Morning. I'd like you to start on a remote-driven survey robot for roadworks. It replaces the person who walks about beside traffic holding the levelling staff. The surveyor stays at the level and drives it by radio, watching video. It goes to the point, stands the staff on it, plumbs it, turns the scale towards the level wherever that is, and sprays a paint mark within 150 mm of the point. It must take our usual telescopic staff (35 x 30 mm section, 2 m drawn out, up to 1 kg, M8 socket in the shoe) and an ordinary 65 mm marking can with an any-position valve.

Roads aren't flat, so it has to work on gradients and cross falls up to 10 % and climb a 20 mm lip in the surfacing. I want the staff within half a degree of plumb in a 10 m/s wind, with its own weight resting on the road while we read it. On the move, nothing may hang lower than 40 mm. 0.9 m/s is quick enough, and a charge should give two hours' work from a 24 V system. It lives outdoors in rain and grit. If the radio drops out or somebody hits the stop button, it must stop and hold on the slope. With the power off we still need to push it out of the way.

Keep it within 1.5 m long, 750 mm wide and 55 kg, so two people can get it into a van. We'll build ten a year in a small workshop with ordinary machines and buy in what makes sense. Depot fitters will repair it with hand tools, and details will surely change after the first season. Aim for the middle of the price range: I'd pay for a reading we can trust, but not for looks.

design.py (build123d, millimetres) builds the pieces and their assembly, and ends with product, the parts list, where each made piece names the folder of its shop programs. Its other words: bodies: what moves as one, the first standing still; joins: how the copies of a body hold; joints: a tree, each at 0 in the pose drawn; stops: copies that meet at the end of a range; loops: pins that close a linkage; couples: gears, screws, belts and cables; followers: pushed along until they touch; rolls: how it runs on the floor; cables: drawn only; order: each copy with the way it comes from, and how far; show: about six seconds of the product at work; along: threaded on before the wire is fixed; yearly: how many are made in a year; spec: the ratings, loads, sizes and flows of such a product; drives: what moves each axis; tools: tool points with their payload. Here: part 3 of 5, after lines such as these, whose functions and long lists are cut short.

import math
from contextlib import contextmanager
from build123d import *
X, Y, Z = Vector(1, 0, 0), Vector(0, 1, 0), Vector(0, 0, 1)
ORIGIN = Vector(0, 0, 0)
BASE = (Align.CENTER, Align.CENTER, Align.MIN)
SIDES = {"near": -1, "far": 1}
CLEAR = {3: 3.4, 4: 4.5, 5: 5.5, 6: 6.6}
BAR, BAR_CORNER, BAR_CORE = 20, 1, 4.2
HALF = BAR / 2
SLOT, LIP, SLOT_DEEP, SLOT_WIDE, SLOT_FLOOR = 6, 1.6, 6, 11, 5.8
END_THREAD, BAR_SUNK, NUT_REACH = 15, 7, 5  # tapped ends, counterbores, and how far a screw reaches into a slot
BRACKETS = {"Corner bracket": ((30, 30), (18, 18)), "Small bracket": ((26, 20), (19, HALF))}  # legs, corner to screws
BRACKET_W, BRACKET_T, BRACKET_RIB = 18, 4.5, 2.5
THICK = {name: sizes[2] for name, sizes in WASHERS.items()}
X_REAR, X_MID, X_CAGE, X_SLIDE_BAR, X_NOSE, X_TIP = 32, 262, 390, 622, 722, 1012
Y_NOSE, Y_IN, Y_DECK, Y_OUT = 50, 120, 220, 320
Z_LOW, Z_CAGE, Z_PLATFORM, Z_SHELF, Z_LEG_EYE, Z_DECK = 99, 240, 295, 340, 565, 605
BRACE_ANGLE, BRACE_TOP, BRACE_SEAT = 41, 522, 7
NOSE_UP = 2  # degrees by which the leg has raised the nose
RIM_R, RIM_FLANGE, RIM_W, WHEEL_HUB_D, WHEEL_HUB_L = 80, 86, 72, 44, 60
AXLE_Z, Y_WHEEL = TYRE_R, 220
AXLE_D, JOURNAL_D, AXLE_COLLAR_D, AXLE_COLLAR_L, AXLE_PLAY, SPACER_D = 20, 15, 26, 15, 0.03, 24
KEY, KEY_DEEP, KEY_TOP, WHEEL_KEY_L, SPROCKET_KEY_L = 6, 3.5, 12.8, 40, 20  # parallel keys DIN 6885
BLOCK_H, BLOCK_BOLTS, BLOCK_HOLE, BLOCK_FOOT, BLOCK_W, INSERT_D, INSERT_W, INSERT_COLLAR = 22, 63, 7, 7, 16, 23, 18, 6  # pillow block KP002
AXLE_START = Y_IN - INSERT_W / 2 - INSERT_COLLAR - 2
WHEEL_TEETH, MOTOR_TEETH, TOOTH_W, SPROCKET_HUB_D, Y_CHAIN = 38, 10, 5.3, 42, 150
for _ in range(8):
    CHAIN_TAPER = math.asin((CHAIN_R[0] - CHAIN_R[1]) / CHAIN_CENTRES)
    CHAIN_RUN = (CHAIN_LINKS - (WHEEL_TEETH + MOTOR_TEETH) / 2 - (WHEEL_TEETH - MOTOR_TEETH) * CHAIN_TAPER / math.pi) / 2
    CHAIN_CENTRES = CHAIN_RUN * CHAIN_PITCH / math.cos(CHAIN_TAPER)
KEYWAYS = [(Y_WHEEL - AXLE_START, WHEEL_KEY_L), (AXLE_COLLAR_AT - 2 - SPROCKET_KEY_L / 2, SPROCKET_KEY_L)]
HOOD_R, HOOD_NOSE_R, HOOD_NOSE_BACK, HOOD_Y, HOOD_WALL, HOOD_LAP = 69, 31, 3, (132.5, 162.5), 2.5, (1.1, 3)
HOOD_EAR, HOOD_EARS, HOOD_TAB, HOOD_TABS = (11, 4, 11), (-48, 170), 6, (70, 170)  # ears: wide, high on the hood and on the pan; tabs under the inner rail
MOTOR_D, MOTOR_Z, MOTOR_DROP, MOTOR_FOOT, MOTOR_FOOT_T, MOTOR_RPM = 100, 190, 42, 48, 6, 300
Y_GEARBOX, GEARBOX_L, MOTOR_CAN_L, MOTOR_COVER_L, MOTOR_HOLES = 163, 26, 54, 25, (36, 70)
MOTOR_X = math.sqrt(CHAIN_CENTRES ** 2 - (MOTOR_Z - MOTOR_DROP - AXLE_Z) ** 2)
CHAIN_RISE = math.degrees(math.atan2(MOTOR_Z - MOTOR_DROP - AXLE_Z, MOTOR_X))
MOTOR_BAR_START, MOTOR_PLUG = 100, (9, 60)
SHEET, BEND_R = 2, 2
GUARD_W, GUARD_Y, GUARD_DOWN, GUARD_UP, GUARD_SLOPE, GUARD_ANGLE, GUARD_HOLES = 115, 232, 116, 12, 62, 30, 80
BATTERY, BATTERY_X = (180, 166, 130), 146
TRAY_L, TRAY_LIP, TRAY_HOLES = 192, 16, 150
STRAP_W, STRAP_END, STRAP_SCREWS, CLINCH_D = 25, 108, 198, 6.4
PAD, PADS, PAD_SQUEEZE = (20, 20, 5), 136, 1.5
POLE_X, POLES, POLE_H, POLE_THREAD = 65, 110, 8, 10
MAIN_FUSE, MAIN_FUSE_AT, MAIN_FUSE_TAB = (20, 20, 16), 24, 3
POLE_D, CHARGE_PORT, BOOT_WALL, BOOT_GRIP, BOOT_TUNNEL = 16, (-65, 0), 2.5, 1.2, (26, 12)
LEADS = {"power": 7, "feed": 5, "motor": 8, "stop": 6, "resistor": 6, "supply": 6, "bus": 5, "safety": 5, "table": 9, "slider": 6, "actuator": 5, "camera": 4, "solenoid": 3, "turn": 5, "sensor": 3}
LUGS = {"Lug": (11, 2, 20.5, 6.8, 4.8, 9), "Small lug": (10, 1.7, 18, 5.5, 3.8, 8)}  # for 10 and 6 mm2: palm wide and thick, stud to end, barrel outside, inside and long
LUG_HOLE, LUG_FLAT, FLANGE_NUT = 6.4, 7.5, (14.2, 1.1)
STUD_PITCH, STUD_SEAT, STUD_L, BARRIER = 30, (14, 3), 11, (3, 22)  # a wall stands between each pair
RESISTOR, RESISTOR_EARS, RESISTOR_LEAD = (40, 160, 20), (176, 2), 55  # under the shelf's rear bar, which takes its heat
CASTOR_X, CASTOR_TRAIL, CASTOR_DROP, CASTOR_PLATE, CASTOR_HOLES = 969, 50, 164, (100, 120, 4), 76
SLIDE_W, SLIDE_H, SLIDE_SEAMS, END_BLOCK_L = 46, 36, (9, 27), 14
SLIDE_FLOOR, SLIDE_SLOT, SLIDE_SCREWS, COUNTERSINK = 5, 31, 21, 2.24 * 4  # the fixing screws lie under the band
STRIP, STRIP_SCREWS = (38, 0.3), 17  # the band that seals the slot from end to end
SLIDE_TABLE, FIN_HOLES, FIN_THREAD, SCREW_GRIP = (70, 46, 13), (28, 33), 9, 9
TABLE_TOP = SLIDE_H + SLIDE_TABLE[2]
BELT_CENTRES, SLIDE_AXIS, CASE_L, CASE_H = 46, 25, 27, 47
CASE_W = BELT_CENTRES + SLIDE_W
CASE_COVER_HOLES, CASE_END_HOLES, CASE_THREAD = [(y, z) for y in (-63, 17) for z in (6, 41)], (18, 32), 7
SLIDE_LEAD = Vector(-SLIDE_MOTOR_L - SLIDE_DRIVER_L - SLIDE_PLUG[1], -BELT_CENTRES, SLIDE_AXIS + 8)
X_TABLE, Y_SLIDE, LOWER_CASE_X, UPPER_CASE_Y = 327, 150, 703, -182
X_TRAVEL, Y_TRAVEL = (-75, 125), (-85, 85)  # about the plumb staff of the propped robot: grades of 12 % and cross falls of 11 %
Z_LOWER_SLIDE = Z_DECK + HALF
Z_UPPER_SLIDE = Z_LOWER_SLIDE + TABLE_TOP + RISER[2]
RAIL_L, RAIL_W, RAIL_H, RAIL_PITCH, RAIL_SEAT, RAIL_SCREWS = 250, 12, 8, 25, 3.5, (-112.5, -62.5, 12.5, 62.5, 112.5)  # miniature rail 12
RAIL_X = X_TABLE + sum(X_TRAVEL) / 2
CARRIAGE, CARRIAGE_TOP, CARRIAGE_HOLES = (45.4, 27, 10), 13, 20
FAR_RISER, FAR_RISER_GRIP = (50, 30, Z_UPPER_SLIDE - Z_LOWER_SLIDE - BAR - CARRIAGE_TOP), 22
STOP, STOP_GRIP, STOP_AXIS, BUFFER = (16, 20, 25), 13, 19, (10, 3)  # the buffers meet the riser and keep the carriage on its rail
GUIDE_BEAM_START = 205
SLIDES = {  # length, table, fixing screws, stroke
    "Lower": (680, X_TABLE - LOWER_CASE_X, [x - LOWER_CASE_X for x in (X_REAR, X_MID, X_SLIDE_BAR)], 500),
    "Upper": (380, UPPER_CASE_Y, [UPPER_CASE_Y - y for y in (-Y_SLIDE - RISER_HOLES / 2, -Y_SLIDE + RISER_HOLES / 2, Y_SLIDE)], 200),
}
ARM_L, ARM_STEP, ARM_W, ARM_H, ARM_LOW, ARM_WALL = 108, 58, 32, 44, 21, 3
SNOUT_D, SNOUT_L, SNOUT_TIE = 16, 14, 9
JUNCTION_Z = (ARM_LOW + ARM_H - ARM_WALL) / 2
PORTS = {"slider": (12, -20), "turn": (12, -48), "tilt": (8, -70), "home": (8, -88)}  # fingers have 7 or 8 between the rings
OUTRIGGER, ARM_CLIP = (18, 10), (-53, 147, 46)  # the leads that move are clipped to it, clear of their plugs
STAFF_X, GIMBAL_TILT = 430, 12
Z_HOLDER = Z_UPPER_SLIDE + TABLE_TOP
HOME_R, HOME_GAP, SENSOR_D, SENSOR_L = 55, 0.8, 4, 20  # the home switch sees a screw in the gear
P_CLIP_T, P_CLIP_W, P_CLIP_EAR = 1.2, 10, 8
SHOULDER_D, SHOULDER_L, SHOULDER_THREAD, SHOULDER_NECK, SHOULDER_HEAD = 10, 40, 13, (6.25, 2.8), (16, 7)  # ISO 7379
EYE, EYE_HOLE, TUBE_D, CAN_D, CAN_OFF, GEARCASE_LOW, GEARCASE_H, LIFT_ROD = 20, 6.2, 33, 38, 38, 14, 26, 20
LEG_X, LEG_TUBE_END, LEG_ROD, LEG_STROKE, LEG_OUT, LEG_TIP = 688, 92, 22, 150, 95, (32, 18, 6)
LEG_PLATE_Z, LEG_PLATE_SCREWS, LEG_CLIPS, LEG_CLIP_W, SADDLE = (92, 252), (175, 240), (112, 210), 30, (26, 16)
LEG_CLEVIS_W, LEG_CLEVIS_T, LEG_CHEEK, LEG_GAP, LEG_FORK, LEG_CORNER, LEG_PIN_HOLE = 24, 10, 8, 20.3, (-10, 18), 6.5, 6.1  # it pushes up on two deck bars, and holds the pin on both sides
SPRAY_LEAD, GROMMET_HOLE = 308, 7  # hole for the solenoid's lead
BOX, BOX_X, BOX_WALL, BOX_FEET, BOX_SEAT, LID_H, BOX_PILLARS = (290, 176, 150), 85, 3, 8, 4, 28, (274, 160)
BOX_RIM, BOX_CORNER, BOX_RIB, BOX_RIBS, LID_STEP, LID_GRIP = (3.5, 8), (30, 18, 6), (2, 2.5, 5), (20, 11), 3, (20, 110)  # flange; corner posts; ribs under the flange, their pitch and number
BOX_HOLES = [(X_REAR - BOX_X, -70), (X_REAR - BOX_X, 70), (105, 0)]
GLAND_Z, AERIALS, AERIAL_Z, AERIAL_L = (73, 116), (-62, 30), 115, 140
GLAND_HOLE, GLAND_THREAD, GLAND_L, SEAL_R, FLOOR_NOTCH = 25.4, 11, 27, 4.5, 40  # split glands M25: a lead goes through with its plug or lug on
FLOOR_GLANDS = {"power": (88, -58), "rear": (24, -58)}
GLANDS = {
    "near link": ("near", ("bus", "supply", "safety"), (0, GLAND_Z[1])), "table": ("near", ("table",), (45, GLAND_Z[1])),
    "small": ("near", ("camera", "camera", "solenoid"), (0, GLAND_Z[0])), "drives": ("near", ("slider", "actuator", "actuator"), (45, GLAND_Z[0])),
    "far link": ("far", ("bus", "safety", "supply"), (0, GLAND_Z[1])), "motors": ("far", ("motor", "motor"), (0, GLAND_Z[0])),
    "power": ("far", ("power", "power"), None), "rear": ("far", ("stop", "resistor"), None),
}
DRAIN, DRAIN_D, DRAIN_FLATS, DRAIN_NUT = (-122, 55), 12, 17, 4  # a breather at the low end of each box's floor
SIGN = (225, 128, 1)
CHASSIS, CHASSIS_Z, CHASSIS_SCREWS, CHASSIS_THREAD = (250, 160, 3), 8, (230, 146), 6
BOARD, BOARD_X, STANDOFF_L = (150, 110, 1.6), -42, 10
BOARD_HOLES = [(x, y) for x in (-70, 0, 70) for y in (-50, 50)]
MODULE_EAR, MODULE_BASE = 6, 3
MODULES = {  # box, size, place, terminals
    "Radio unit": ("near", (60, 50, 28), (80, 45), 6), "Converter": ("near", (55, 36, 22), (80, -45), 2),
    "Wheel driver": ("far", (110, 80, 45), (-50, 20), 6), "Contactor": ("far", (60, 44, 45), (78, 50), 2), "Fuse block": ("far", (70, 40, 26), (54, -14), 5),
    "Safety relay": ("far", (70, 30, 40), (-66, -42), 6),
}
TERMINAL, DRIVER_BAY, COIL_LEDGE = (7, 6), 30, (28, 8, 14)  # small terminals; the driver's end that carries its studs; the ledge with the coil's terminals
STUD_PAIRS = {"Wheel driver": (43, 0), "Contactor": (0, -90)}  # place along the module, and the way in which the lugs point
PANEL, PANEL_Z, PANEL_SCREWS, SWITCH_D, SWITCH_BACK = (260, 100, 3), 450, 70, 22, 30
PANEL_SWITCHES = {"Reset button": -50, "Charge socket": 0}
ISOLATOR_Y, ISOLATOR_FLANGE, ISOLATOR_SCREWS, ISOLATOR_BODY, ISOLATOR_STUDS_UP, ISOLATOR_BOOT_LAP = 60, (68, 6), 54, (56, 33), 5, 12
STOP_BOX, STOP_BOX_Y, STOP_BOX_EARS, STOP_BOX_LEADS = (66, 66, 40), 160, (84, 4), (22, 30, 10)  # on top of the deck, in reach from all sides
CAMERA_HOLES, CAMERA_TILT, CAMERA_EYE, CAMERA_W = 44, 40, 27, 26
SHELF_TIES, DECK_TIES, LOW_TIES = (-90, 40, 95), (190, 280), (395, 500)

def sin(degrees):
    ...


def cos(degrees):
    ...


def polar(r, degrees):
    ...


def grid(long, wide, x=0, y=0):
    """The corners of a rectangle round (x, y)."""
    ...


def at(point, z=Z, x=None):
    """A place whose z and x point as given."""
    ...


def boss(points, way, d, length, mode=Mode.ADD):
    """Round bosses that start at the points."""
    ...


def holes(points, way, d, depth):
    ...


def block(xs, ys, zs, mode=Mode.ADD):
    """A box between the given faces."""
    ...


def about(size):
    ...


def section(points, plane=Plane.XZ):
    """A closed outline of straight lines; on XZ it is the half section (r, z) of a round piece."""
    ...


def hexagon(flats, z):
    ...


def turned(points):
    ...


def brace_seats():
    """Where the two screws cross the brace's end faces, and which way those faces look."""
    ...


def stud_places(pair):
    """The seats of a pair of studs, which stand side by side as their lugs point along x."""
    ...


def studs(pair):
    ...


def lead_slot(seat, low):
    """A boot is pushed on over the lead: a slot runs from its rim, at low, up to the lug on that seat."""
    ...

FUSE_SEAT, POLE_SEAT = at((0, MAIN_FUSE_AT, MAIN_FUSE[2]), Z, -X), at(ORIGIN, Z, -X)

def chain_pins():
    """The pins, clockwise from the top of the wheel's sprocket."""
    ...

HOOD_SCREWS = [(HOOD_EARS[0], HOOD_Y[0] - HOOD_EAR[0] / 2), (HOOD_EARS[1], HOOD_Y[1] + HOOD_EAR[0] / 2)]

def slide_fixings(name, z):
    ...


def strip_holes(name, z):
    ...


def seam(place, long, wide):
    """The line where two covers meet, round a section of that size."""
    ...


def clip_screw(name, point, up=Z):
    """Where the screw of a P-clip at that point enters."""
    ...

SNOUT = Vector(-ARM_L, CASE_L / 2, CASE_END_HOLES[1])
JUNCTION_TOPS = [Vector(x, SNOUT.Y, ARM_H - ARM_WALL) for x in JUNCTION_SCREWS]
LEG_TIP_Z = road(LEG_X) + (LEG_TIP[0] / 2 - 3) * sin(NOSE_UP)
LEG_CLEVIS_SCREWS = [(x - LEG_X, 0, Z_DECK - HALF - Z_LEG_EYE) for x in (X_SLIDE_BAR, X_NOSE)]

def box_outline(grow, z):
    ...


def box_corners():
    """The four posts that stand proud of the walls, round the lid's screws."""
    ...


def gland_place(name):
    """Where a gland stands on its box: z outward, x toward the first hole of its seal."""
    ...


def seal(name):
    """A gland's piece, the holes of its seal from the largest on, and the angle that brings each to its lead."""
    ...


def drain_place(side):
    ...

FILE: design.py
def box(side):
    high = BOX[2]
    with BuildPart() as base:
        extrude(box_outline(0, 0), amount=high)
        extrude(box_corners(), amount=high)
        extrude(box_outline(BOX_RIM[0], high - BOX_RIM[1]), amount=BOX_RIM[1])
        with Locations(Z * (high - BOX_RIM[1] - BOX_RIB[2])):
            with GridLocations(BOX_RIBS[0], BOX[1] - 4 + BOX_RIB[1], BOX_RIBS[1], 2):
                Box(*BOX_RIB, align=BASE)
        extrude(box_outline(-BOX_WALL, BOX_WALL), amount=high, mode=Mode.SUBTRACT)
        boss(grid(*BOX_PILLARS), Z, 18, high)
        holes([(x, y, high) for x, y in grid(*BOX_PILLARS)], -Z, 4, 14)
        boss([(x, y, -BOX_FEET) for x, y in BOX_HOLES], Z, 16, BOX_FEET + BOX_SEAT)
        holes([(x, y, -BOX_FEET) for x, y in BOX_HOLES], Z, CLEAR[5], BOX_FEET + BOX_SEAT)
        boss(grid(*CHASSIS_SCREWS), Z, 10, CHASSIS_Z)
        holes([(x, y, CHASSIS_Z) for x, y in grid(*CHASSIS_SCREWS)], -Z, 4, CHASSIS_THREAD)
        with Locations(*[gland_place(name) for name, (where, *_) in GLANDS.items() if SIDES[where] == side]):
            holes([ORIGIN], -Z, GLAND_HOLE, BOX_WALL)
        holes([drain_place(side)], Z, DRAIN_D + 0.2, BOX_WALL)
        if side < 0:
            holes([(2 - BOX[0] / 2, y, AERIAL_Z) for y in AERIALS], X, 8.4, BOX_WALL)
    return base.part


def make_box_lid():
    wall, edge, (start, end) = BOX[1] / 2 - 2 - LID_STEP, BOX[1] / 2 - 2 + BOX_RIM[0], LID_GRIP
    with BuildPart() as lid:
        extrude(box_outline(-LID_STEP, 0), amount=LID_H)
        fillet(lid.edges().group_by(Axis.Z)[-1], 2.5)
        extrude(box_outline(BOX_RIM[0], 0), amount=BOX_RIM[1])
        extrude(box_outline(-LID_STEP - 2.5, 0), amount=LID_H - BOX_WALL, mode=Mode.SUBTRACT)
        extrude(box_corners(), amount=LID_H + 2)
        fillet(lid.edges().group_by(Axis.Z)[-1], 1.5)
        holes(grid(*BOX_PILLARS), Z, CLEAR[4], LID_H)
        holes([(x, y, 20) for x, y in grid(*BOX_PILLARS)], Z, 9, LID_H)
        for s in (-1, 1):
            holes([(x, s * edge, 17) for x in about(BOX_PILLARS[0] - 20)], Y * -s, 10, 4)  # recesses in the corner posts
            block(about(30), (s * (wall - 17), s * (wall - 5)), (LID_H - 1, LID_H + 3))  # stacking lug
        block((start, end), (-edge, -wall), (BOX_RIM[1], 20))  # grip
        block((start + 6, end - 6), (-edge, -wall), (BOX_RIM[1], 16), Mode.SUBTRACT)
    return lid.part


def make_sign():
    with BuildPart() as sign:
        with BuildSketch():
            RectangleRounded(*SIGN[:2], 2)
        extrude(amount=SIGN[2])
    return sign.part


def module_screws(name):
    _, size, (x, y), _ = MODULES[name]
    return [(x + s * (size[0] / 2 + MODULE_EAR), y) for s in (-1, 1)]


BOARD_POSTS = [(BOARD_X + x, y) for x, y in BOARD_HOLES]


def chassis_threads(side):
    return [p for name, (where, *_) in MODULES.items() if where == side for p in module_screws(name)] + (BOARD_POSTS if side == "near" else [])


def chassis(side):
    with BuildPart() as plate:
        with BuildSketch():
            RectangleRounded(*CHASSIS[:2], 6)
            if side == "far":
                for x, y in FLOOR_GLANDS.values():
                    SlotCenterPoint((x, -CHASSIS[1] / 2), (x, y), FLOOR_NOTCH, mode=Mode.SUBTRACT)
        extrude(amount=CHASSIS[2])
        holes(BOX_HOLES, Z, 12, CHASSIS[2])  # the box comes off the frame with all inside it
        holes(grid(*CHASSIS_SCREWS), Z, CLEAR[4], CHASSIS[2])
        holes(chassis_threads(side), Z, 3, CHASSIS[2])
    return plate.part


def make_control_chassis():
    return chassis("near")


def make_power_chassis():
    return chassis("far")


def module_row(name):
    """Middle and length of the row of a module's small terminals."""
    long, wide, high = MODULES[name][1]
    if name == "Contactor":
        return Vector(0, (wide + COIL_LEDGE[1]) / 2, COIL_LEDGE[2]), COIL_LEDGE[0]
    bay = DRIVER_BAY * (name in STUD_PAIRS)
    return Vector(-bay / 2, 0, high - TERMINAL[1]), long - bay


def module_terminals(name):
    (middle, long), count = module_row(name), MODULES[name][3]
    return [middle + X * (k - (count - 1) / 2) * long / (count + 0.5) for k in range(count)]


def stud_pair(name):
    x, angle = STUD_PAIRS[name]
    return Pos(x, 0, MODULES[name][1][2] - TERMINAL[1]) * Rot(0, 0, angle)


def module(name, fins=0):
    """A cased unit on a base with two ears, with screw terminals for its small leads and studs for its heavy ones."""
    (long, wide, high), (middle, row) = MODULES[name][1], module_row(name)
    with BuildPart() as unit:
        Box(long, wide, high - TERMINAL[1], align=BASE)
        fillet(unit.edges().filter_by(Axis.Z), 2)
        block(about(long + 4 * MODULE_EAR), about(14), (0, MODULE_BASE))
        holes([(x, 0) for x in about(long + 2 * MODULE_EAR)], Z, CLEAR[3], MODULE_BASE)
        if name == "Contactor":
            block(about(row), (0, wide / 2 + COIL_LEDGE[1]), (0, COIL_LEDGE[2]))
        boss(module_terminals(name), Z, *TERMINAL)
        if name in STUD_PAIRS:
            studs(stud_pair(name))
        if fins:
            with Locations(middle):
                with GridLocations(row / fins, wide * 0.66, fins, 2):
                    Box(2, wide * 0.3, TERMINAL[1], align=BASE)
    return unit.part


def make_controller_board():
    with BuildPart() as board:
        with BuildSketch():
            Rectangle(*BOARD[:2])
            with Locations(*BOARD_HOLES):
                Circle(1.6, mode=Mode.SUBTRACT)
        extrude(amount=BOARD[2])
    return board.part


def make_standoff():
    with BuildPart() as standoff:
        extrude(hexagon(5.5, 0), amount=STANDOFF_L)
        boss([ORIGIN], -Z, 3, 4)
        holes([(0, 0, STANDOFF_L)], -Z, 3, 6)
    return standoff.part


def seal_holes(count):
    return [polar(SEAL_R if count > 1 else 0, 360 * k / count) for k in range(count)]


def split_gland(sizes):
    with BuildPart() as gland:
        extrude(hexagon(29, 0), amount=6)
        revolve(section([(0, -GLAND_THREAD), (12.5, -GLAND_THREAD), (12.5, 9), (15, 9), (15, 21), (12, GLAND_L), (0, GLAND_L)]), axis=Axis.Z)
        for (x, y), d in zip(seal_holes(len(sizes)), sizes):
            holes([(x, y, -GLAND_THREAD)], Z, d, GLAND_THREAD + GLAND_L)
    return gland.part


def make_drain_plug():
    # Its filter, and the slots by which water passes its nut, are not drawn
    with BuildPart() as plug:
        extrude(hexagon(DRAIN_FLATS, 0), amount=6)
        boss([ORIGIN], -Z, DRAIN_D, BOX_WALL + DRAIN_NUT)
        holes([Z * 6], -Z, 3, 6 + BOX_WALL + DRAIN_NUT)
    return plug.part


def make_aerial():
    with BuildPart() as aerial:
        boss([(0, 0, -9)], Z, 8, 9)
        boss([ORIGIN], Z, 13, 22)
        with Locations(at((0, 0, 15), X)):
            Cone(5.5, 4, AERIAL_L, align=BASE)
    return aerial.part


def make_switch_panel():
    with BuildPart() as panel:
        with BuildSketch():
            RectangleRounded(*PANEL[:2], 4)
            with Locations(*grid(2 * Y_IN, PANEL_SCREWS)):
                Circle(CLEAR[5] / 2, mode=Mode.SUBTRACT)
            with Locations(*[(-y, 0) for y in PANEL_SWITCHES.values()]):
                Circle(SWITCH_D / 2 + 0.2, mode=Mode.SUBTRACT)
            with Locations((-ISOLATOR_Y, 0)):
                Circle(ISOLATOR_BODY[0] / 2 + 0.5, mode=Mode.SUBTRACT)
                with Locations(*grid(ISOLATOR_SCREWS, ISOLATOR_SCREWS)):
                    Circle(CLEAR[5] / 2, mode=Mode.SUBTRACT)
        extrude(amount=PANEL[2])
    return panel.part


def make_stop_box():
    (apart, thick), (x, leads, long) = STOP_BOX_EARS, STOP_BOX_LEADS
    with BuildPart() as case:
        Box(*STOP_BOX, align=BASE)
        fillet(case.edges().filter_by(Axis.Z) + case.edges().group_by(Axis.Z)[-1], 3)
        seam(Pos(0, 0, STOP_BOX[2] - 14), *STOP_BOX[:2])
        block(about(BAR), about(apart + 14), (0, thick))
        holes([(0, y) for y in about(apart)], Z, CLEAR[5], thick)
        boss([(x, y) for y in about(leads)], -Z, 14, long)  # its glands
    return case.part


def make_stop_button():
    return turned([(0, 0), (15, 0), (15, 8), (10, 8), (10, 18), (20, 20), (20, 27), (14, 32), (0, 33)])


def panel_part(back, front):
    """A part for a panel hole of 22: a sealed block behind its thread, and that half section in front."""
    r = SWITCH_D / 2 - 1
    return section([(0, -back), (r, -back), (r, -14), (SWITCH_D / 2, -14), (SWITCH_D / 2, 0), *front])


def make_reset_button():
    with BuildPart() as button:
        revolve(panel_part(SWITCH_BACK, [(15, 0), (15, 9), (12, 9), (12, 7), (0, 7)]), axis=Axis.Z)
    return button.part


def make_charge_socket():
    """With its sealing cap on."""
    with BuildPart() as inlet:
        revolve(panel_part(SWITCH_BACK, [(15, 0), (15, 3), (12, 3), (12, 5), (14.5, 5), (14.5, 17), (13, 18), (0, 18)]), axis=Axis.Z)
    return inlet.part


ISOLATOR_PAIR = at((0, -ISOLATOR_STUDS_UP, -ISOLATOR_BODY[1]), -Z, Y)  # its y points down, and so do its lugs


def make_isolator():
    (wide, thick), (d, deep) = ISOLATOR_FLANGE, ISOLATOR_BODY
    with BuildPart() as switch:
        with BuildSketch():
            RectangleRounded(wide, wide, 7)
            with Locations(*grid(ISOLATOR_SCREWS, ISOLATOR_SCREWS)):
                Circle(CLEAR[5] / 2, mode=Mode.SUBTRACT)
        extrude(amount=thick)
        boss([ORIGIN], -Z, d, deep)
        boss([Z * thick], Z, 46, 6)
        block(about(10), about(44), (thick, 28))  # knob
        studs(ISOLATOR_PAIR)
    return switch.part

def make_isolator_boot():
    """It grips the isolator's body and covers both studs and lugs."""
    (d, deep), lap = ISOLATOR_BODY, ISOLATOR_BOOT_LAP
    inside = lap + STUD_SEAT[1] + STUD_L + 1
    with BuildPart() as boot:
        boss([Z * (lap - deep)], -Z, d + 2 * BOOT_WALL, inside + BOOT_WALL)
        fillet(boot.edges().group_by(Axis.Z)[0], 2)
        holes([Z * (lap - deep)], -Z, d - BOOT_GRIP, inside)
        for seat in stud_places(ISOLATOR_PAIR):
            lead_slot(seat * Pos(LUG_FLAT, 0, 0), -lap - STUD_SEAT[1])
    return boot.part


def make_camera():
    head = at((0, 0, CAMERA_EYE), Vector(cos(CAMERA_TILT), 0, sin(CAMERA_TILT)))
    with BuildPart() as camera:
        with BuildSketch():
            SlotCenterToCenter(CAMERA_HOLES, 16, rotation=90)
        extrude(amount=4)
        holes([(0, y) for y in about(CAMERA_HOLES)], Z, CLEAR[5], 4)
        boss([ORIGIN], Z, 12, 20)
        with Locations(head):
            Box(CAMERA_W, CAMERA_W, 24)
            Cylinder(8, 22, align=BASE)
    return camera.part


def cable_tie(inside):
    with BuildPart() as tie:
        with BuildSketch():
            add(inside)
            offset(amount=1)
            with Locations((0, inside.bounding_box().min.Y - 2.5)):
                Rectangle(6, 5)
            add(inside, mode=Mode.SUBTRACT)
        extrude(amount=1.8, both=True)
    return tie.part


def bar_tie(wide, high):
    """Round a bar and the cables that lie on it."""
    return cable_tie(section([(-HALF, -HALF), (HALF, -HALF), (HALF, HALF), (wide / 2, HALF + high), (-wide / 2, HALF + high), (-HALF, HALF)], Plane.XY))


def make_snout_tie():
    """Round the snout's trough and the cable that lies in it."""
    r, cord = SNOUT_D / 2, LEADS["table"] / 2
    a = math.degrees(math.acos(cord / r))
    with BuildSketch() as inside:
        with BuildLine():
            ThreePointArc((-r, 0), (0, -r), (r, 0))
            ThreePointArc(polar(cord, a), (0, cord), polar(cord, 180 - a))
            Line((r, 0), polar(cord, a))
            Line((-r, 0), polar(cord, 180 - a))
        make_face()
    return cable_tie(inside.sketch)


def p_clip(d):
    t, r = P_CLIP_T, d / 2
    with BuildPart() as clip:
        with BuildSketch(Plane.XZ):
            with Locations((0, r + t)):
                Circle(r + t)
            Rectangle(r + P_CLIP_EAR + P_CLIP_W / 2, 2 * t, align=Align.MIN)
            with Locations((0, r + t)):
                Circle(r, mode=Mode.SUBTRACT)
        extrude(amount=P_CLIP_W / 2, both=True)
        fillet(clip.edges().filter_by(Axis.Z).group_by(Axis.X)[-1], 4)
        holes([(r + P_CLIP_EAR, 0)], Z, 4.4, 2 * t)
    return clip.part


# ---------------------------------------------------------------- Standard parts

KEYS = {3: 2.5, 4: 3, 5: 4, 6: 5}


def cap_screw(d, length):
    head = {3: 5.5, 4: 7, 5: 8.5, 6: 10}[d]
    with BuildPart() as screw:
        revolve(section([(0, -length), (0.38 * d, -length), (d / 2, 0.12 * d - length), (d / 2, 0), (head / 2, 0), (head / 2, 0.9 * d), (head / 2 - 0.08 * d, d), (0, d)]), axis=Axis.Z)
        extrude(hexagon(KEYS[d], d), amount=-0.55 * d, mode=Mode.SUBTRACT)
    return screw.part


def countersunk_screw(length):
    with BuildPart() as screw:
        revolve(section([(0, -length), (1.6, -length), (2, 0.4 - length), (2, 2 - COUNTERSINK / 2), (COUNTERSINK / 2, 0), (0, 0)]), axis=Axis.Z)
        extrude(hexagon(2.5, 0), amount=-1.8, mode=Mode.SUBTRACT)
    return screw.part


def set_screw(d, length):
    with BuildPart() as screw:
        revolve(section([(0, -length), (0.38 * d, -length), (d / 2, 0.12 * d - length), (d / 2, 0), (0, 0)]), axis=Axis.Z)
        extrude(hexagon(d / 2, 0), amount=-0.6 * d, mode=Mode.SUBTRACT)
    return screw.part


def make_shoulder_screw():
    neck, long, r, head, top = SHOULDER_NECK[0] / 2, SHOULDER_NECK[1], SHOULDER_D / 2, SHOULDER_HEAD[0] / 2, SHOULDER_L + SHOULDER_HEAD[1]
    with BuildPart() as screw:
        revolve(section([(0, -SHOULDER_THREAD), (3.25, -SHOULDER_THREAD), (4, 0.75 - SHOULDER_THREAD), (4, -long), (neck, -long), (neck, 0), (r, 0), (r, SHOULDER_L), (head, SHOULDER_L), (head, top), (0, top)]), axis=Axis.Z)
        extrude(hexagon(5, top), amount=-4.2, mode=Mode.SUBTRACT)
    return screw.part


def make_wing_screw():
    with BuildPart() as screw:
        revolve(section([(0, -16), (2.5, -16), (2.5, 0), (5.5, 0), (4, 6.5), (0, 6.5)]), axis=Axis.Z)
        with BuildSketch(Plane.XZ):
            for s in (-1, 1):
                SlotCenterPoint((s * 6, 6.5), (s * 9, 9), 7)
        extrude(amount=1.2, both=True)
    return screw.part


def hex_nut(d, flats, high, collar=0):
    with BuildPart() as nut:
        extrude(hexagon(flats, 0), amount=high)
        if collar:
            boss([(0, 0, high)], Z, flats - 0.6, collar)
        holes([ORIGIN], Z, d, high + collar)
    return nut.part


def make_flange_nut():
    with BuildPart() as nut:
        extrude(hexagon(10, 0), amount=6)
        boss([ORIGIN], Z, *FLANGE_NUT)
        holes([ORIGIN], Z, 6, 6)
    return nut.part


def hammer_nut(d):
    # Its spring, which holds it in an upright slot, is not drawn
    with BuildPart() as nut:
        revolve(section([(d / 2, -3.1), (4, -3.1), (5, -2.1), (5, 0), (2.85, 0), (2.85, 1.3), (d / 2, 1.3)]), axis=Axis.Z)
        Box(5.8, 12, 8, mode=Mode.INTERSECT)
    return nut.part


def plain_ring(d, bore, high):
    return turned([(bore / 2, 0), (d / 2, 0), (d / 2, high), (bore / 2, high)])


def dowel(length):
    return turned([(0, 0), (1.6, 0), (2, 0.4), (2, length - 0.4), (1.6, length), (0, length)])


def insert(d, length):
    return turned([(d / 2, 0), (d / 2 + 0.5, 0), (d / 2 + 0.5, -length), (d / 2, -length)])


def make_clinch_nut():
    return turned([(2.5, -0.9), (CLINCH_D / 2, -0.9), (CLINCH_D / 2, 0), (4.35, 0), (4.35, 2), (2.5, 2)])


def grommet(wall):
    r = GROMMET_HOLE / 2
    return turned([(2, 1.2), (r + 1.3, 1.2), (r + 1.3, 0), (r, 0), (r, -wall), (r + 1.3, -wall), (r + 1.3, -wall - 1.2), (2, -wall - 1.2)])


def make_buffer():
    return turned([(0, 0), (BUFFER[0] / 2, 0), (BUFFER[0] / 2 - 0.5, -BUFFER[1]), (0, -BUFFER[1])])


def make_proximity_switch():
    return turned([(0, 0), (SENSOR_D / 2, 0), (SENSOR_D / 2, -SENSOR_L), (0, -SENSOR_L)])


# ---------------------------------------------------------------- Where each copy goes, in the order of assembly
# Screws and set screws in metal threads go in with medium threadlocker, as the road shakes them; lid, wing and pole screws and the tip stay dry

STANCE = Rot(0, 0, -90) * Pos(0, 0, AXLE_Z) * Rot(0, -NOSE_UP, 0) * Pos(0, 0, -AXLE_Z)
PLACES, BODIES, JOINS, JOINTS, LOOPS, COUPLES, FOLLOWERS, STOPS, DRIVES = {}, {"frame": []}, [], [], [], [], [], [], []
ORDER = [[]]


def small_lug(angle):
    return Pos(0, 0, LUGS["Lug"][1]) * Rot(0, 0, angle)


class Station:
    """A body of the robot, and the place from which its pieces are measured."""

    def __init__(self, body, place=STANCE):
        self.body, self.place = body, place

    def on(self, body, shift=Location()):
        return Station(body, self.place * shift)

    def point(self, *p):
        return [round(v, 4) for v in (self.place * Pos(Vector(*p))).position]

    def way(self, v):
        return [round(c, 6) for c in (self.place * Pos(v)).position - self.place.position]

    def copy(self, piece, place):
        PLACES.setdefault(piece, []).append(self.place * place)
        BODIES.setdefault(self.body, []).append(name := f"{piece}-{len(PLACES[piece])}")
        return name

    def step(self, copies, way, travel=40, then=(), **how):
        """The copies leave their place that way, then by the further moves."""
        path = {"path": [self.way(move) for move in (way * travel, *then)]} if then else {"from": self.way(way), "travel": travel}
        ORDER[-1].append({"put": copies, **path, **how})
        return copies

    def put(self, piece, place, way, travel=40, **how):
        return self.step([self.copy(piece, place)], way, travel, **how)[0]

    def several(self, piece, points, way, travel=30, **how):
        return self.step([self.copy(piece, at(p, way)) for p in points], way, travel, **how)

    def band(self, piece, place, how="opened"):
        ORDER[-1].append({"put": [name := self.copy(piece, place)], "in_place": how})
        return name

    def screws(self, size, points, way, beyond=1, **how):
        return self.several(f"Screw {size}", points, way, int(size.split("x")[1]) + beyond, **how)

    def nuts(self, points, out, along, d=5, travel=8, **how):
        """Hammer nuts under these points of a bar's face."""
        for p in points:
            self.put(f"Hammer nut M{d}", at(Vector(p) - out * LIP, out, along), out, travel, turn={"at": self.point(p), "axis": self.way(out), "angle": 90}, **how)

    def washed(self, size, points, way, washer="Washer M5", beyond=1, **how):
        """Screws with a washer under the head."""
        self.several(washer, points, way, 8 + beyond, **how)
        self.screws(size, [Vector(p) + way * THICK[washer] for p in points], way, beyond, **how)

    def bolts(self, points, out, grip, **how):
        """Screws through that grip and the whole of the hammer nuts under these points; an even grip takes a washer."""
        (self.screws if grip % 2 else self.washed)(f"M5x{grip + NUT_REACH + 1 - grip % 2}", [Vector(p) + out * grip for p in points], out, **how)

    def bolt_on(self, piece, place, points, out, along, grip):
        """Screws a piece of that grip to the face of a bar."""
        self.nuts(points, out, along)
        name = self.put(piece, place, out, 20)
        self.bolts(points, out, grip)
        return name

    def ties(self, piece, points, along, bar):
        JOINS.extend([self.band(piece, at(p, along, Z.cross(along)), "tied"), bar, "tie"] for p in points)

    def clip(self, piece, point, up=Z):
        self.put(piece, at(point, up, X * up.Z), up)
        self.washed("M4x10", [clip_screw(piece, point, up) + up * 2 * P_CLIP_T], up, "Washer M4")

    def lugs(self, seat, small=None):
        """A lug on a stud, under its nut; a small one may lie on it, turned by that angle."""
        stud, high = self.on(self.body, seat), LUGS["Lug"][1]
        stud.put("Lug", Location(), Z, STUD_L + 2)
        if small is not None:
            stud.put("Small lug", small_lug(small), Z, STUD_L)
            high += LUGS["Small lug"][1]
        stud.several("Flange nut", [Z * high], Z, STUD_L)

    def bracket(self, corner, u, v, piece="Corner bracket"):
        """A bracket in the corner between two bars that run along u and v; under a small one's short leg the bar runs across."""
        legs = [(Vector(corner) + a * hole, a, b) for hole, a, b in zip(BRACKETS[piece][1], (u, v), (v, u))]
        for point, along, out in legs:
            self.nuts([point], out, u.cross(v) if piece == "Small bracket" and along == v else along)
        self.put(piece, at(corner, v, u), (u + v).normalized(), 20)
        for point, _, out in legs[::-1]:
            self.screws("M5x10", [point + out * BRACKET_T], out, 20)

    def through(self, points, out, size="M5x25"):
        """Screws sunk in the bar whose centre line passes these points."""
        self.screws(size, [Vector(p) + out * (HALF - BAR_SUNK) for p in points], out)

    @contextmanager
    def aside(self, name, way, travel, **how):
        ORDER.append([])
        yield
        steps = ORDER.pop()
        ORDER[-1].append({"group": name, "steps": steps})
        self.step(["@" + name], way, travel, **how)

    def joint(self, name, kind, on, moves, point, axis, **more):
        JOINTS.append({"name": name, "type": kind, "on": on, "moves": moves, "at": self.point(point), "axis": self.way(axis), **more})


FRAME = Station("frame")
BAR_GRIP = BAR - BAR_SUNK


def build_cages():
    FRAME.put("Shelf rear bar", at((X_REAR, -Y_OUT - HALF, Z_SHELF), Y, Z), Z)
    for s in (-1, 1):
        for y, out, low in ((s * Y_OUT, Y * s, "Cage rail"), (s * Y_IN, Y * -s, "Inner rail")):
            FRAME.put("Rear post", at((X_REAR, y, Z_LOW - HALF), Z, -X), -Z)
            FRAME.through([(X_REAR, y, Z_SHELF)], Z)
            FRAME.put("Cage rail", at((X_REAR + HALF, y, Z_CAGE), X, out), X)
            FRAME.through([(X_REAR, y, Z_CAGE)], -X)
            FRAME.put(low, at((X_REAR + HALF, y, Z_LOW), X, out), X)
        for z in (Z_LOW, Z_CAGE):
            FRAME.put("Cage cross bar", at((X_CAGE, s * (Y_IN + HALF), z), Y * s), X)
            FRAME.through([(X_CAGE, s * Y_OUT, z)], Y * s)
            FRAME.through([(X_CAGE, s * Y_IN, z)], Y * -s)
        FRAME.put("Cage post", at((X_CAGE, s * Y_OUT, Z_LOW + HALF)), X)
        FRAME.put("Cage post", at((X_MID, s * Y_IN, Z_LOW + HALF)), Y * -s)
        for z in (Z_LOW, Z_CAGE):
            FRAME.bracket((X_REAR + HALF, s * Y_OUT, z + HALF), X, Z)
        FRAME.bracket((X_REAR, s * (Y_OUT - HALF), Z_SHELF - HALF), Y * -s, -Z)
        FRAME.bracket((X_CAGE - HALF, s * Y_OUT, Z_LOW + HALF), -X, Z)
        for z, up in ((Z_LOW + HALF, Z), (Z_CAGE - HALF, -Z)):
            FRAME.bracket((X_CAGE, s * (Y_OUT - HALF), z), Y * -s, up)
            FRAME.bracket((X_MID + HALF * up.Z, s * Y_IN, z), X * up.Z, up)
        FRAME.put("Short bar", at((X_MID, s * Y_IN, Z_CAGE + HALF)), Z)
        FRAME.bracket((X_MID + HALF, s * Y_IN, Z_CAGE + HALF), X, Z)


def build_drive(side):
    s, top = SIDES[side], Z_CAGE + HALF
    out = Y * s
    wheel, shaft = FRAME.on(f"{side} wheel"), FRAME.on(f"{side} motor shaft")
    bars = [MOTOR_X - MOTOR_FOOT, MOTOR_X + MOTOR_FOOT]
    for x in bars[::-1]:
        FRAME.bolt_on("Motor bar", at((x, s * MOTOR_BAR_START, top + HALF), out, Z), [(x, s * Y_IN, top)], Z, X, BAR_GRIP)
        FRAME.bracket((x - HALF, s * Y_OUT, top), -X, Z, "Small bracket")
    guard = Vector(bars[0] - HALF, s * GUARD_Y, top + HALF)
    FRAME.bolt_on("Mudguard", Pos(guard), [guard + Y * y for y in about(GUARD_HOLES)], -X, Y, SHEET)

    ahead = Vector(cos(CHAIN_RISE), 0, sin(CHAIN_RISE))
    chain = at((0, s * Y_CHAIN, AXLE_Z), -Y, ahead)
    pins = [(chain * Pos(p)).position for p in chain_pins()]
    output = Vector(MOTOR_X, s * Y_CHAIN, MOTOR_Z - MOTOR_DROP)
    key, flat = (pins[0] - chain.position).normalized(), (pins[math.ceil(CHAIN_RUN)] - output).normalized()
    motor, face = at((MOTOR_X, s * Y_GEARBOX, MOTOR_Z), -out, Z), output + out * (Y_GEARBOX - Y_CHAIN)
    with FRAME.aside(f"{side} motor", -Z, 170):
        unit = FRAME.step([FRAME.copy(piece, motor) for piece in ("Motor gearbox", "Motor can", "Motor end cover")] + [shaft.copy("Motor shaft", at(face, -out, flat))], Z)
        small = shaft.put("Motor sprocket", at(output, -out, flat), -out)
        shaft.several("Lock nut M8", [output - out * TOOTH_W / 2], -out)
    FRAME.through([(x, s * (Y_GEARBOX + y), top + HALF) for x in bars for y in MOTOR_HOLES], Z, "M5x18")

    on_axle = lambda y, way=out: at((0, s * y, AXLE_Z), way, key)
    FRAME.nuts([(BLOCK_H, s * y, AXLE_Z + BLOCK_BOLTS / 2) for y in (Y_IN, Y_OUT)], -X, Z)
    with FRAME.aside(f"{side} axle", -X, 200):
        wheel.put("Axle", on_axle(AXLE_START), out)
        for piece, (z, _) in zip(("Wheel key", "Sprocket key"), KEYWAYS):
            wheel.put(piece, at(on_axle(AXLE_START + z).position + key * (AXLE_D / 2 - KEY_DEEP), key, Y), key)
        wheel.step([wheel.copy(piece, on_axle(Y_WHEEL)) for piece in ("Drive hub", "Drive rim", "Drive tyre")], out, 170)
        wheel.put("Wheel spacer", on_axle(Y_WHEEL + WHEEL_HUB_L / 2), out, 100)
        large = wheel.put("Wheel sprocket", on_axle(Y_CHAIN), -out, 90)
        wheel.put("Sprocket spacer", on_axle(Y_IN + INSERT_W / 2), -out, 60)
        for y, way in ((Y_OUT, out), (Y_IN, -out)):
            centre = Vector(0, s * y, AXLE_Z)
            FRAME.step([FRAME.copy("Pillow block", at(centre, way, -X)), wheel.copy("Pillow block insert", at(centre, way, -X))], way)
            wheel.several("Set screw M4x4", [centre + way * ((INSERT_W + INSERT_COLLAR) / 2 - 0.5) - X * ((JOURNAL_D - AXLE_PLAY) / 2 + 4)], -X)
    for size, z in (("M5x14", AXLE_Z + BLOCK_BOLTS / 2), ("M5x40", Z_LOW)):
        FRAME.washed(size, [(BLOCK_H - BLOCK_FOOT, s * y, z) for y in (Y_IN, Y_OUT)], -X, "Thick washer")
    links = FRAME.band("Chain", chain)  # closed by its joining link, tightened by sliding the motor bars
    case, ears = FRAME.on("frame", Pos(0, 0, AXLE_Z) * Rot(0, -CHAIN_RISE, 0)), [Vector(x, s * y) for x, y in HOOD_SCREWS]
    tabs = [(x, s * Y_IN, Z_LOW - HALF) for x in HOOD_TABS]
    FRAME.nuts(tabs, -Z, X)
    with FRAME.aside(f"{side} pan", -Z, HOOD_R + 10):
        pan = case.put(f"{side.title()} chain pan", Location(), Z)
        JOINS.extend([name, pan, "press"] for name in case.several("Insert M4", ears, Z))
    FRAME.bolts(tabs, -Z, HOOD_TAB)
    case.put(f"{side.title()} chain hood", Location(), Z, 66, then=[X * -400])
    case.screws("M4x10", [ear + Z * HOOD_EAR[1] for ear in ears], Z)
    FRAME.joint(f"{side} wheel", "hinge", "frame", wheel.body, (0, s * Y_WHEEL, AXLE_Z), Y)
    FRAME.joint(f"{side} motor", "hinge", "frame", shaft.body, face, Y)
    COUPLES.append({"follows": f"{side} motor", "drive": f"{side} wheel", "between": [small, large], "belt": links})
    # 200 W at 300 rpm is 6.4 N m at the gearbox
    DRIVES.append({"joint": f"{side} wheel", "by": [unit[0], unit[3]], "rated": 20, "peak": 45, "speed": round(6 * MOTOR_RPM * MOTOR_TEETH / WHEEL_TEETH), "brake": True})


def build_floor():
    """A blow on the castor comes back along the low rail; screws right through the bars take it in shear."""
    low, top = Z_LOW - HALF, Vector(X_MID, -Y_NOSE, Z_LOW + HALF)
    FRAME.put("Under bar", at((X_MID, -Y_OUT - HALF, low - HALF), Y, -Z), -Z)
    FRAME.through([(X_MID, y, low - HALF) for y in (-Y_IN, Y_IN)], -Z, "M5x45")
    for s in (-1, 1):
        FRAME.bracket((X_MID - HALF, s * Y_OUT, low), -X, -Z, "Small bracket")
    rail = FRAME.put("Low rail", at((X_MID - BAR, -Y_NOSE, Z_LOW), X, Z), X, 2 * BAR)
    FRAME.through([(X_MID, -Y_NOSE, low - HALF)], -Z, "M5x45")
    FRAME.several("Thick washer", [top], Z)
    FRAME.several("Lock nut M5", [top + Z * THICK["Thick washer"]], Z)
    FRAME.ties("Low cable tie", [(x, -Y_NOSE, Z_LOW) for x in LOW_TIES], X, rail)


TRAY = FRAME.on("frame", Pos(BATTERY_X, 0, Z_LOW + HALF))


def build_tray():
    here, corners = TRAY, grid(TRAY_HOLES, 2 * Y_IN)
    here.nuts(corners, Z, X, travel=45, then=[Y * -500])
    with here.aside("tray", Z, 45, then=[Y * -500]):
        tray = here.put("Battery tray", Location(), Z)
        JOINS.extend([nut, tray, "press"] for nut in here.several("Clinch nut", [(0, y) for y in about(STRAP_SCREWS)], -Z))
    here.bolts(corners, Z, SHEET, beyond=30)


def build_battery():
    """It goes in last, from the rear, and stays there: it is charged through the socket on the switch panel."""
    plus, minus = (Vector(POLE_X, y, SHEET + BATTERY[2] + POLE_H) for y in about(POLES))
    with TRAY.aside("battery", Z, TRAY_LIP + 4, then=[X * -350]):
        battery = TRAY.put("Battery", Pos(0, 0, SHEET), Z)
        fuse = TRAY.put("Main fuse", Pos(plus), Z)
        TRAY.screws("M6x10", [plus + Z * MAIN_FUSE_TAB], Z)
        TRAY.lugs(Pos(plus) * FUSE_SEAT)
        TRAY.put("Lug", Pos(minus) * POLE_SEAT, Z)
        TRAY.washed("M6x10", [minus + Z * LUGS["Lug"][1]], Z, "Washer M6")
        JOINS.append([TRAY.put("Fuse boot", Pos(plus), Z), fuse, "press"])
        JOINS.append([TRAY.put("Pole boot", Pos(minus), Z), battery, "press"])
    pads = TRAY.several("Battery pad", [(0, y, SHEET + BATTERY[2]) for y in about(PADS)], Z)  # laid sticky side up, they stay on the strap
    strap = TRAY.put("Battery strap", Pos(0, 0, SHEET), Z, 40, then=[X * -300])
    JOINS.extend([pad, strap, "glue"] for pad in pads)
    TRAY.screws("M5x8", [(0, y, 2 * SHEET) for y in about(STRAP_SCREWS)], Z)


CAMERAS = [((X_REAR, -30, Z_DECK - HALF), -X), ((X_MID, 0, Z_SHELF - HALF), X)]  # one looks back, one at the staff's foot


def mount_camera(point, looks):
    FRAME.bolt_on("Camera", at(point, -Z, looks), [Vector(point) + Y * y for y in about(CAMERA_HOLES)], -Z, Y, 4)


def build_shelf():
    for s in (-1, 1):
        FRAME.put("Shelf rail", at((X_REAR + HALF, s * Y_DECK, Z_SHELF), X, Y * s), Z)
        FRAME.through([(X_REAR, s * Y_DECK, Z_SHELF)], -X)
    bar = FRAME.put("Cross bar", at((X_MID, HALF - Y_DECK, Z_SHELF), Y), Z)
    for s in (-1, 1):
        FRAME.through([(X_MID, s * Y_DECK, Z_SHELF)], Y * s)
        FRAME.bracket((X_MID, s * (Y_IN + HALF), Z_SHELF - HALF), Y * s, -Z)
    FRAME.ties("Cable tie", [(X_MID, y, Z_SHELF) for y in SHELF_TIES], -Y, bar)
    mount_camera(*CAMERAS[1])
    under = Vector(X_REAR, 0, Z_SHELF - HALF)
    FRAME.bolt_on("Brake resistor", at(under, -Z), [under + Y * y for y in about(RESISTOR_EARS[0])], -Z, Y, RESISTOR_EARS[1])


Z_BOX = Z_SHELF + HALF + BOX_FEET
BOXES = {side: FRAME.on("frame", Pos(BOX_X, s * Y_DECK, Z_BOX)) for side, s in SIDES.items()}


def fit_glands(side, in_wall):
    for name, (where, _, place) in GLANDS.items():
        if where == side and bool(place) == in_wall:
            port, (piece, _, angle) = BOXES[side].on("frame", gland_place(name)), seal(name)
            port.put(piece, Rot(0, 0, angle), Z, GLAND_THREAD + 4)
            port.several("Gland nut", [Z * -BOX_WALL], -Z, GLAND_THREAD)


def module_studs(name):
    """The seats of a module's two studs in its box."""
    return stud_places(Pos(*MODULES[name][2], CHASSIS_Z + CHASSIS[2]) * stud_pair(name))


FEEDS = (-90, 90)  # the small lugs on the contactor's output and input point away from each other


def build_box(side):
    s, here, floor = SIDES[side], BOXES[side], CHASSIS_Z + CHASSIS[2]
    for (x, y), along in zip(BOX_HOLES, (Y, Y, X)):
        here.nuts([(x, y, -BOX_FEET)], Z, along)
    with here.aside(f"{side} box", Z, 60):
        base = here.put("Control box" if s < 0 else "Power box", Location(), Z)
        fit_glands(side, in_wall=False)
        here.several("Drain plug", [drain_place(s)], -Z, 10)
        here.several("Drain nut", [drain_place(s) + Z * BOX_WALL], Z, 10)
        here.put("Control chassis" if s < 0 else "Power chassis", Pos(0, 0, CHASSIS_Z), Z, BOX[2])
        here.screws("M4x8", [(x, y, floor) for x, y in grid(*CHASSIS_SCREWS)], Z)
        fit_glands(side, in_wall=True)
    here.washed("M5x18", [(x, y, BOX_SEAT) for x, y in BOX_HOLES], Z, "Sealing washer")
    for name, (where, _, (x, y), _) in MODULES.items():
        if where == side:
            here.put(name, Pos(x, y, floor), Z, BOX[2])
            here.screws("M3x6", [(x, y, floor + MODULE_BASE) for x, y in module_screws(name)], Z)
    if s < 0:
        here.several("Standoff", [(x, y, floor) for x, y in BOARD_POSTS], Z)
        here.put("Controller board", Pos(BOARD_X, 0, floor + STANDOFF_L), Z, BOX[2])
        here.screws("M3x6", [(x, y, floor + STANDOFF_L + BOARD[2]) for x, y in BOARD_POSTS], Z)
        for y in AERIALS:
            here.put("Aerial", at((2 - BOX[0] / 2, y, AERIAL_Z), -X, Z), -X)
            here.several("Aerial nut", [(2 - BOX[0] / 2 + BOX_WALL, y, AERIAL_Z)], X)
        JOINS.append([here.put("Sign", at((0, 2 - BOX[1] / 2, BOX[2] / 2 - 4), -Y), -Y), base, "glue"])
    else:
        for seat, small in zip(module_studs("Contactor") + module_studs("Wheel driver"), (*FEEDS, None, None)):
            here.lugs(seat, small)
    here.put("Box lid", at(Z * BOX[2], Z, X * s), Z)  # the grips face each other
    here.screws("M4x30", [(x, y, BOX[2] + 20) for x, y in grid(*BOX_PILLARS)], Z)


def build_deck():
    under, shelf = Z_DECK - HALF, Z_SHELF + HALF
    stations = (X_REAR, X_MID, X_SLIDE_BAR, X_NOSE)
    with FRAME.aside("deck", Z, 260):
        rail = FRAME.put("Deck rail", at((X_REAR - HALF, -Y_DECK, Z_DECK), X, -Y), Z)
        for x in stations:
            FRAME.put("Cross bar", at((x, HALF - Y_DECK, Z_DECK), Y), Y)
        FRAME.put("Deck rail", at((X_REAR - HALF, Y_DECK, Z_DECK), X, Y), Y)
        for s in (-1, 1):
            FRAME.through([(x, s * Y_DECK, Z_DECK) for x in stations], Y * s)
            FRAME.put("Deck post", at((X_MID, s * Y_DECK, shelf)), -Z)
            FRAME.bracket((X_MID - HALF, s * Y_DECK, under), -X, -Z)
            FRAME.bracket((X_MID, s * (Y_DECK - HALF), under), Y * -s, -Z)
            FRAME.put("Deck post", at((X_REAR, s * Y_IN, shelf)), -Z)
            FRAME.bracket((X_REAR, s * (Y_IN + HALF), under), Y * s, -Z)
    for s in (-1, 1):
        FRAME.bracket((X_MID, s * (Y_DECK - HALF), shelf), Y * -s, Z)
        FRAME.bracket((X_REAR, s * (Y_IN - HALF), shelf), Y * -s, Z)
    FRAME.ties("Cable tie", [(x, -Y_DECK, Z_DECK) for x in DECK_TIES], X, rail)


def build_nose():
    front, top = X_NOSE + HALF, Z_PLATFORM + HALF
    for s in (-1, 1):
        FRAME.put("Nose upright", at((X_NOSE, s * Y_NOSE, Z_LOW - HALF), Z, Y * s), X)
        FRAME.bracket((X_NOSE, s * (Y_NOSE + HALF), Z_DECK - HALF), Y * s, -Z)
    for s in (-1, 1):
        FRAME.put("Platform rail", at((front, s * Y_NOSE, Z_PLATFORM), X, Y * s), X)
        for up in (Z, -Z):
            FRAME.bracket(Vector(front, s * Y_NOSE, Z_PLATFORM) + up * HALF, X, up)
        brace = FRAME.on("frame", at((front, s * Y_NOSE, BRACE_TOP), Vector(cos(BRACE_ANGLE), 0, -sin(BRACE_ANGLE)), Vector(sin(BRACE_ANGLE), 0, cos(BRACE_ANGLE))))
        for point, out in brace_seats():
            brace.nuts([point], -out, Y.cross(out))
        brace.put("Brace", Location(), X)
        for point, out in brace_seats():
            brace.screws("M5x12", [point - out * BRACE_SEAT], -out)
    FRAME.put("Short bar", at((X_TIP, HALF - Y_NOSE, Z_PLATFORM), Y), X)
    for s in (-1, 1):
        FRAME.through([(X_TIP, s * Y_NOSE, Z_PLATFORM)], Y * s)
    FRAME.bracket((X_NOSE - HALF, -Y_NOSE, Z_LOW + HALF), -X, Z)

    castor = FRAME.on("frame", Pos(CASTOR_X, 0, Z_PLATFORM - HALF))
    fork, wheel, hub, corners = castor.on("castor fork"), castor.on("castor wheel"), (CASTOR_TRAIL, 0, -CASTOR_DROP), grid(CASTOR_HOLES, 2 * Y_NOSE)
    castor.nuts([(x, y, 0) for x, y in corners], -Z, X)
    castor.step([castor.copy("Castor plate", Location()), fork.copy("Castor fork", Location()), wheel.copy("Castor rim", at(hub, Y)), wheel.copy("Castor tyre", at(hub, Y))], -Z)
    castor.bolts([(x, y, 0) for x, y in corners], -Z, CASTOR_PLATE[2])
    castor.joint("castor swivel", "hinge", "frame", fork.body, (0, 0, -12), Z, holds_by="load")
    castor.joint("castor wheel", "hinge", fork.body, wheel.body, hub, Y)


def build_leg():
    leg, front, eye = FRAME.on("leg"), X_NOSE + HALF, at((LEG_X, 0, Z_LEG_EYE), -Z, Y)
    plate = FRAME.bolt_on("Leg plate", at((front, 0, LEG_PLATE_Z[0]), X, Y), [(front, y, z) for y in (-Y_NOSE, Y_NOSE) for z in LEG_PLATE_SCREWS], X, Z, SHEET)
    FRAME.washed("M5x35", [(front + SHEET, -Y_NOSE, Z_LOW)], X)  # through the upright into the low rail's end
    saddles = [FRAME.put("Leg saddle", Pos(LEG_X, 0, z), -X) for z in LEG_CLIPS]
    pin, cheek = FRAME.on("frame", Pos(LEG_X, 0, Z_LEG_EYE)), X * (LEG_GAP / 2 + LEG_CHEEK)
    pin.nuts(LEG_CLEVIS_SCREWS, -Z, Y)
    pin.put("Leg clevis", Location(), -Z, 20, then=[X * -80])
    for point in LEG_CLEVIS_SCREWS:
        pin.bolts([point], -Z, LEG_CLEVIS_T)
    unit = FRAME.step([FRAME.copy("Leg actuator", eye), leg.copy("Leg rod", eye)], -Z, EYE + 2, then=[X * -100])
    pin.screws("M6x45", [cheek], X)
    pin.several("Lock nut M6", [-cheek], -X)
    for z, saddle in zip(LEG_CLIPS, saddles):
        clip = FRAME.band("Leg clip", Pos(LEG_X, 0, z))
        # Each clip also runs through two slots of the plate and draws tube and saddle against it; glue only places the saddle
        JOINS.extend([[clip, unit[0], "clamp"], [saddle, plate, "glue"]])
    JOINS.append([leg.put("Leg tip", Pos(LEG_X, 0, LEG_TIP_Z), -Z), unit[1], "press"])
    FRAME.joint("leg", "slide", "frame", "leg", (LEG_X, 0, LEG_TUBE_END), Z, range=[LEG_OUT - LEG_STROKE, LEG_OUT])
    # It has no brake of its own: its screw locks itself
    DRIVES.append({"joint": "leg", "by": unit, "rated": 500, "peak": 750, "speed": 15, "brake": True})


def mount_slide(name, here, screw, joint, moves, sense, travel):
    """A slider goes on and comes off whole, with only its band drawn out; sense turns its own x into the joint's direction."""
    length, middle, *_ = SLIDES[name]
    fixed = [here.copy(f"{name} {piece}", Location()) for piece in ("slide motor", "slide body", "slide motor driver", "belt cover")]
    if name == "Lower":
        fixed.append(here.copy("Bend relief", at(SLIDE_LEAD, -X)))
    unit = here.step([*fixed, here.on(moves).copy(f"{name} slide table", Pos(middle, 0, 0))], Z, 60)
    here.several(f"Countersunk screw {screw}", slide_fixings(name, SLIDE_FLOOR), Z, 45)
    here.put(f"{name} cover strip", Pos(0, 0, SLIDE_H), -X, length + END_BLOCK_L)
    here.screws("M3x6", strip_holes(name, SLIDE_H + STRIP[1]), Z)
    here.joint(joint, "slide", here.body, moves, (middle, 0, SLIDE_H), X * sense, range=list(travel))
    DRIVES.append({"joint": joint, "by": [unit[0], unit[-1]], "rated": 100, "peak": 200, "speed": 20, "brake": True})


LOWER = FRAME.on("frame", Pos(LOWER_CASE_X, -Y_SLIDE, Z_LOWER_SLIDE))
UPPER = FRAME.on("x table", Pos(X_TABLE, UPPER_CASE_Y, Z_UPPER_SLIDE) * Rot(0, 0, -90))
CABLE_ARM = FRAME.on("x table", Pos(X_TABLE + SLIDE_W / 2 - CASE_W, UPPER_CASE_Y - CASE_L, Z_UPPER_SLIDE))

def build_table():
    table, beam = FRAME.on("x table"), FRAME.on("frame", Pos(0, Y_SLIDE, Z_LOWER_SLIDE))
    LOWER.nuts(slide_fixings("Lower", 0), Z, Y, 4)
    mount_slide("Lower", LOWER, "M4x10", "table x", "x table", 1, X_TRAVEL)
    low = Z_LOWER_SLIDE + TABLE_TOP
    table.put("Table riser", Pos(X_TABLE, -Y_SLIDE, low), Z)
    table.screws("M3x16", [(x, y, low + SCREW_GRIP) for x, y in grid(*FIN_HOLES, X_TABLE, -Y_SLIDE)], Z)
    beam.bolt_on("Guide beam", at((GUIDE_BEAM_START, 0, HALF), X, Z), [(x, 0, 0) for x in (X_MID, X_SLIDE_BAR)], Z, Y, BAR_GRIP)
    beam.nuts([(RAIL_X + x, 0, BAR) for x in RAIL_SCREWS], Z, X, 3)
    beam.step([beam.copy("Rail", Pos(RAIL_X, 0, BAR)), beam.on("x table").copy("Carriage", Pos(X_TABLE, 0, BAR))], Z)
    beam.screws("M3x8", [(RAIL_X + x, 0, BAR + RAIL_SEAT) for x in RAIL_SCREWS], Z)
    low = Z_UPPER_SLIDE - FAR_RISER[2]
    riser = table.put("Far riser", Pos(X_TABLE, Y_SLIDE, low), Z)
    table.screws("M3x25", [(x, y, low + FAR_RISER_GRIP) for x, y in grid(CARRIAGE_HOLES, CARRIAGE_HOLES, X_TABLE, Y_SLIDE)], Z)
    for end, out in zip(X_TRAVEL, (-X, X)):
        foot = Vector(X_TABLE + end, 0, BAR) + out * (FAR_RISER[0] / 2 + BUFFER[1] + STOP[0] / 2)
        stop = beam.bolt_on("Stop block", Pos(foot), [foot], Z, X, STOP_GRIP)
        buffer = beam.put("Buffer", at(foot - out * STOP[0] / 2 + Z * STOP_AXIS, out), -out, 10)
        JOINS.append([buffer, stop, "glue"])
        STOPS.append({"joint": "table x", "at": end, "between": [riser, buffer]})
    mount_slide("Upper", UPPER, "M4x12", "table y", "y table", -1, Y_TRAVEL)
    with CABLE_ARM.aside("cable arm", -X, 40):
        arm = CABLE_ARM.put("Cable arm", Location(), -X)
        JOINS.extend([name, arm, "press"] for name in CABLE_ARM.several("Insert M4", [clip_screw("Upper lead clip", ARM_CLIP)], Z))
    CABLE_ARM.screws("M3x8", [(-ARM_WALL, CASE_L / 2, z) for z in CASE_END_HOLES], -X)
    CABLE_ARM.put("Junction block", Location(), Y)
    CABLE_ARM.screws("M3x8", [point + Z * ARM_WALL for point in JUNCTION_TOPS], Z)
    JOINS.append([CABLE_ARM.band("Snout tie", at(SNOUT - X * SNOUT_TIE, X, -Z), "tied"), arm, "tie"])
    for d, x in PORTS.values():
        CABLE_ARM.several(f"Plug M{d}", [(x, ARM_W, JUNCTION_Z)], Y, d)
    CABLE_ARM.clip("Upper lead clip", ARM_CLIP)


HOLDER = FRAME.on("y table", Pos(STAFF_X, 0, Z_HOLDER))
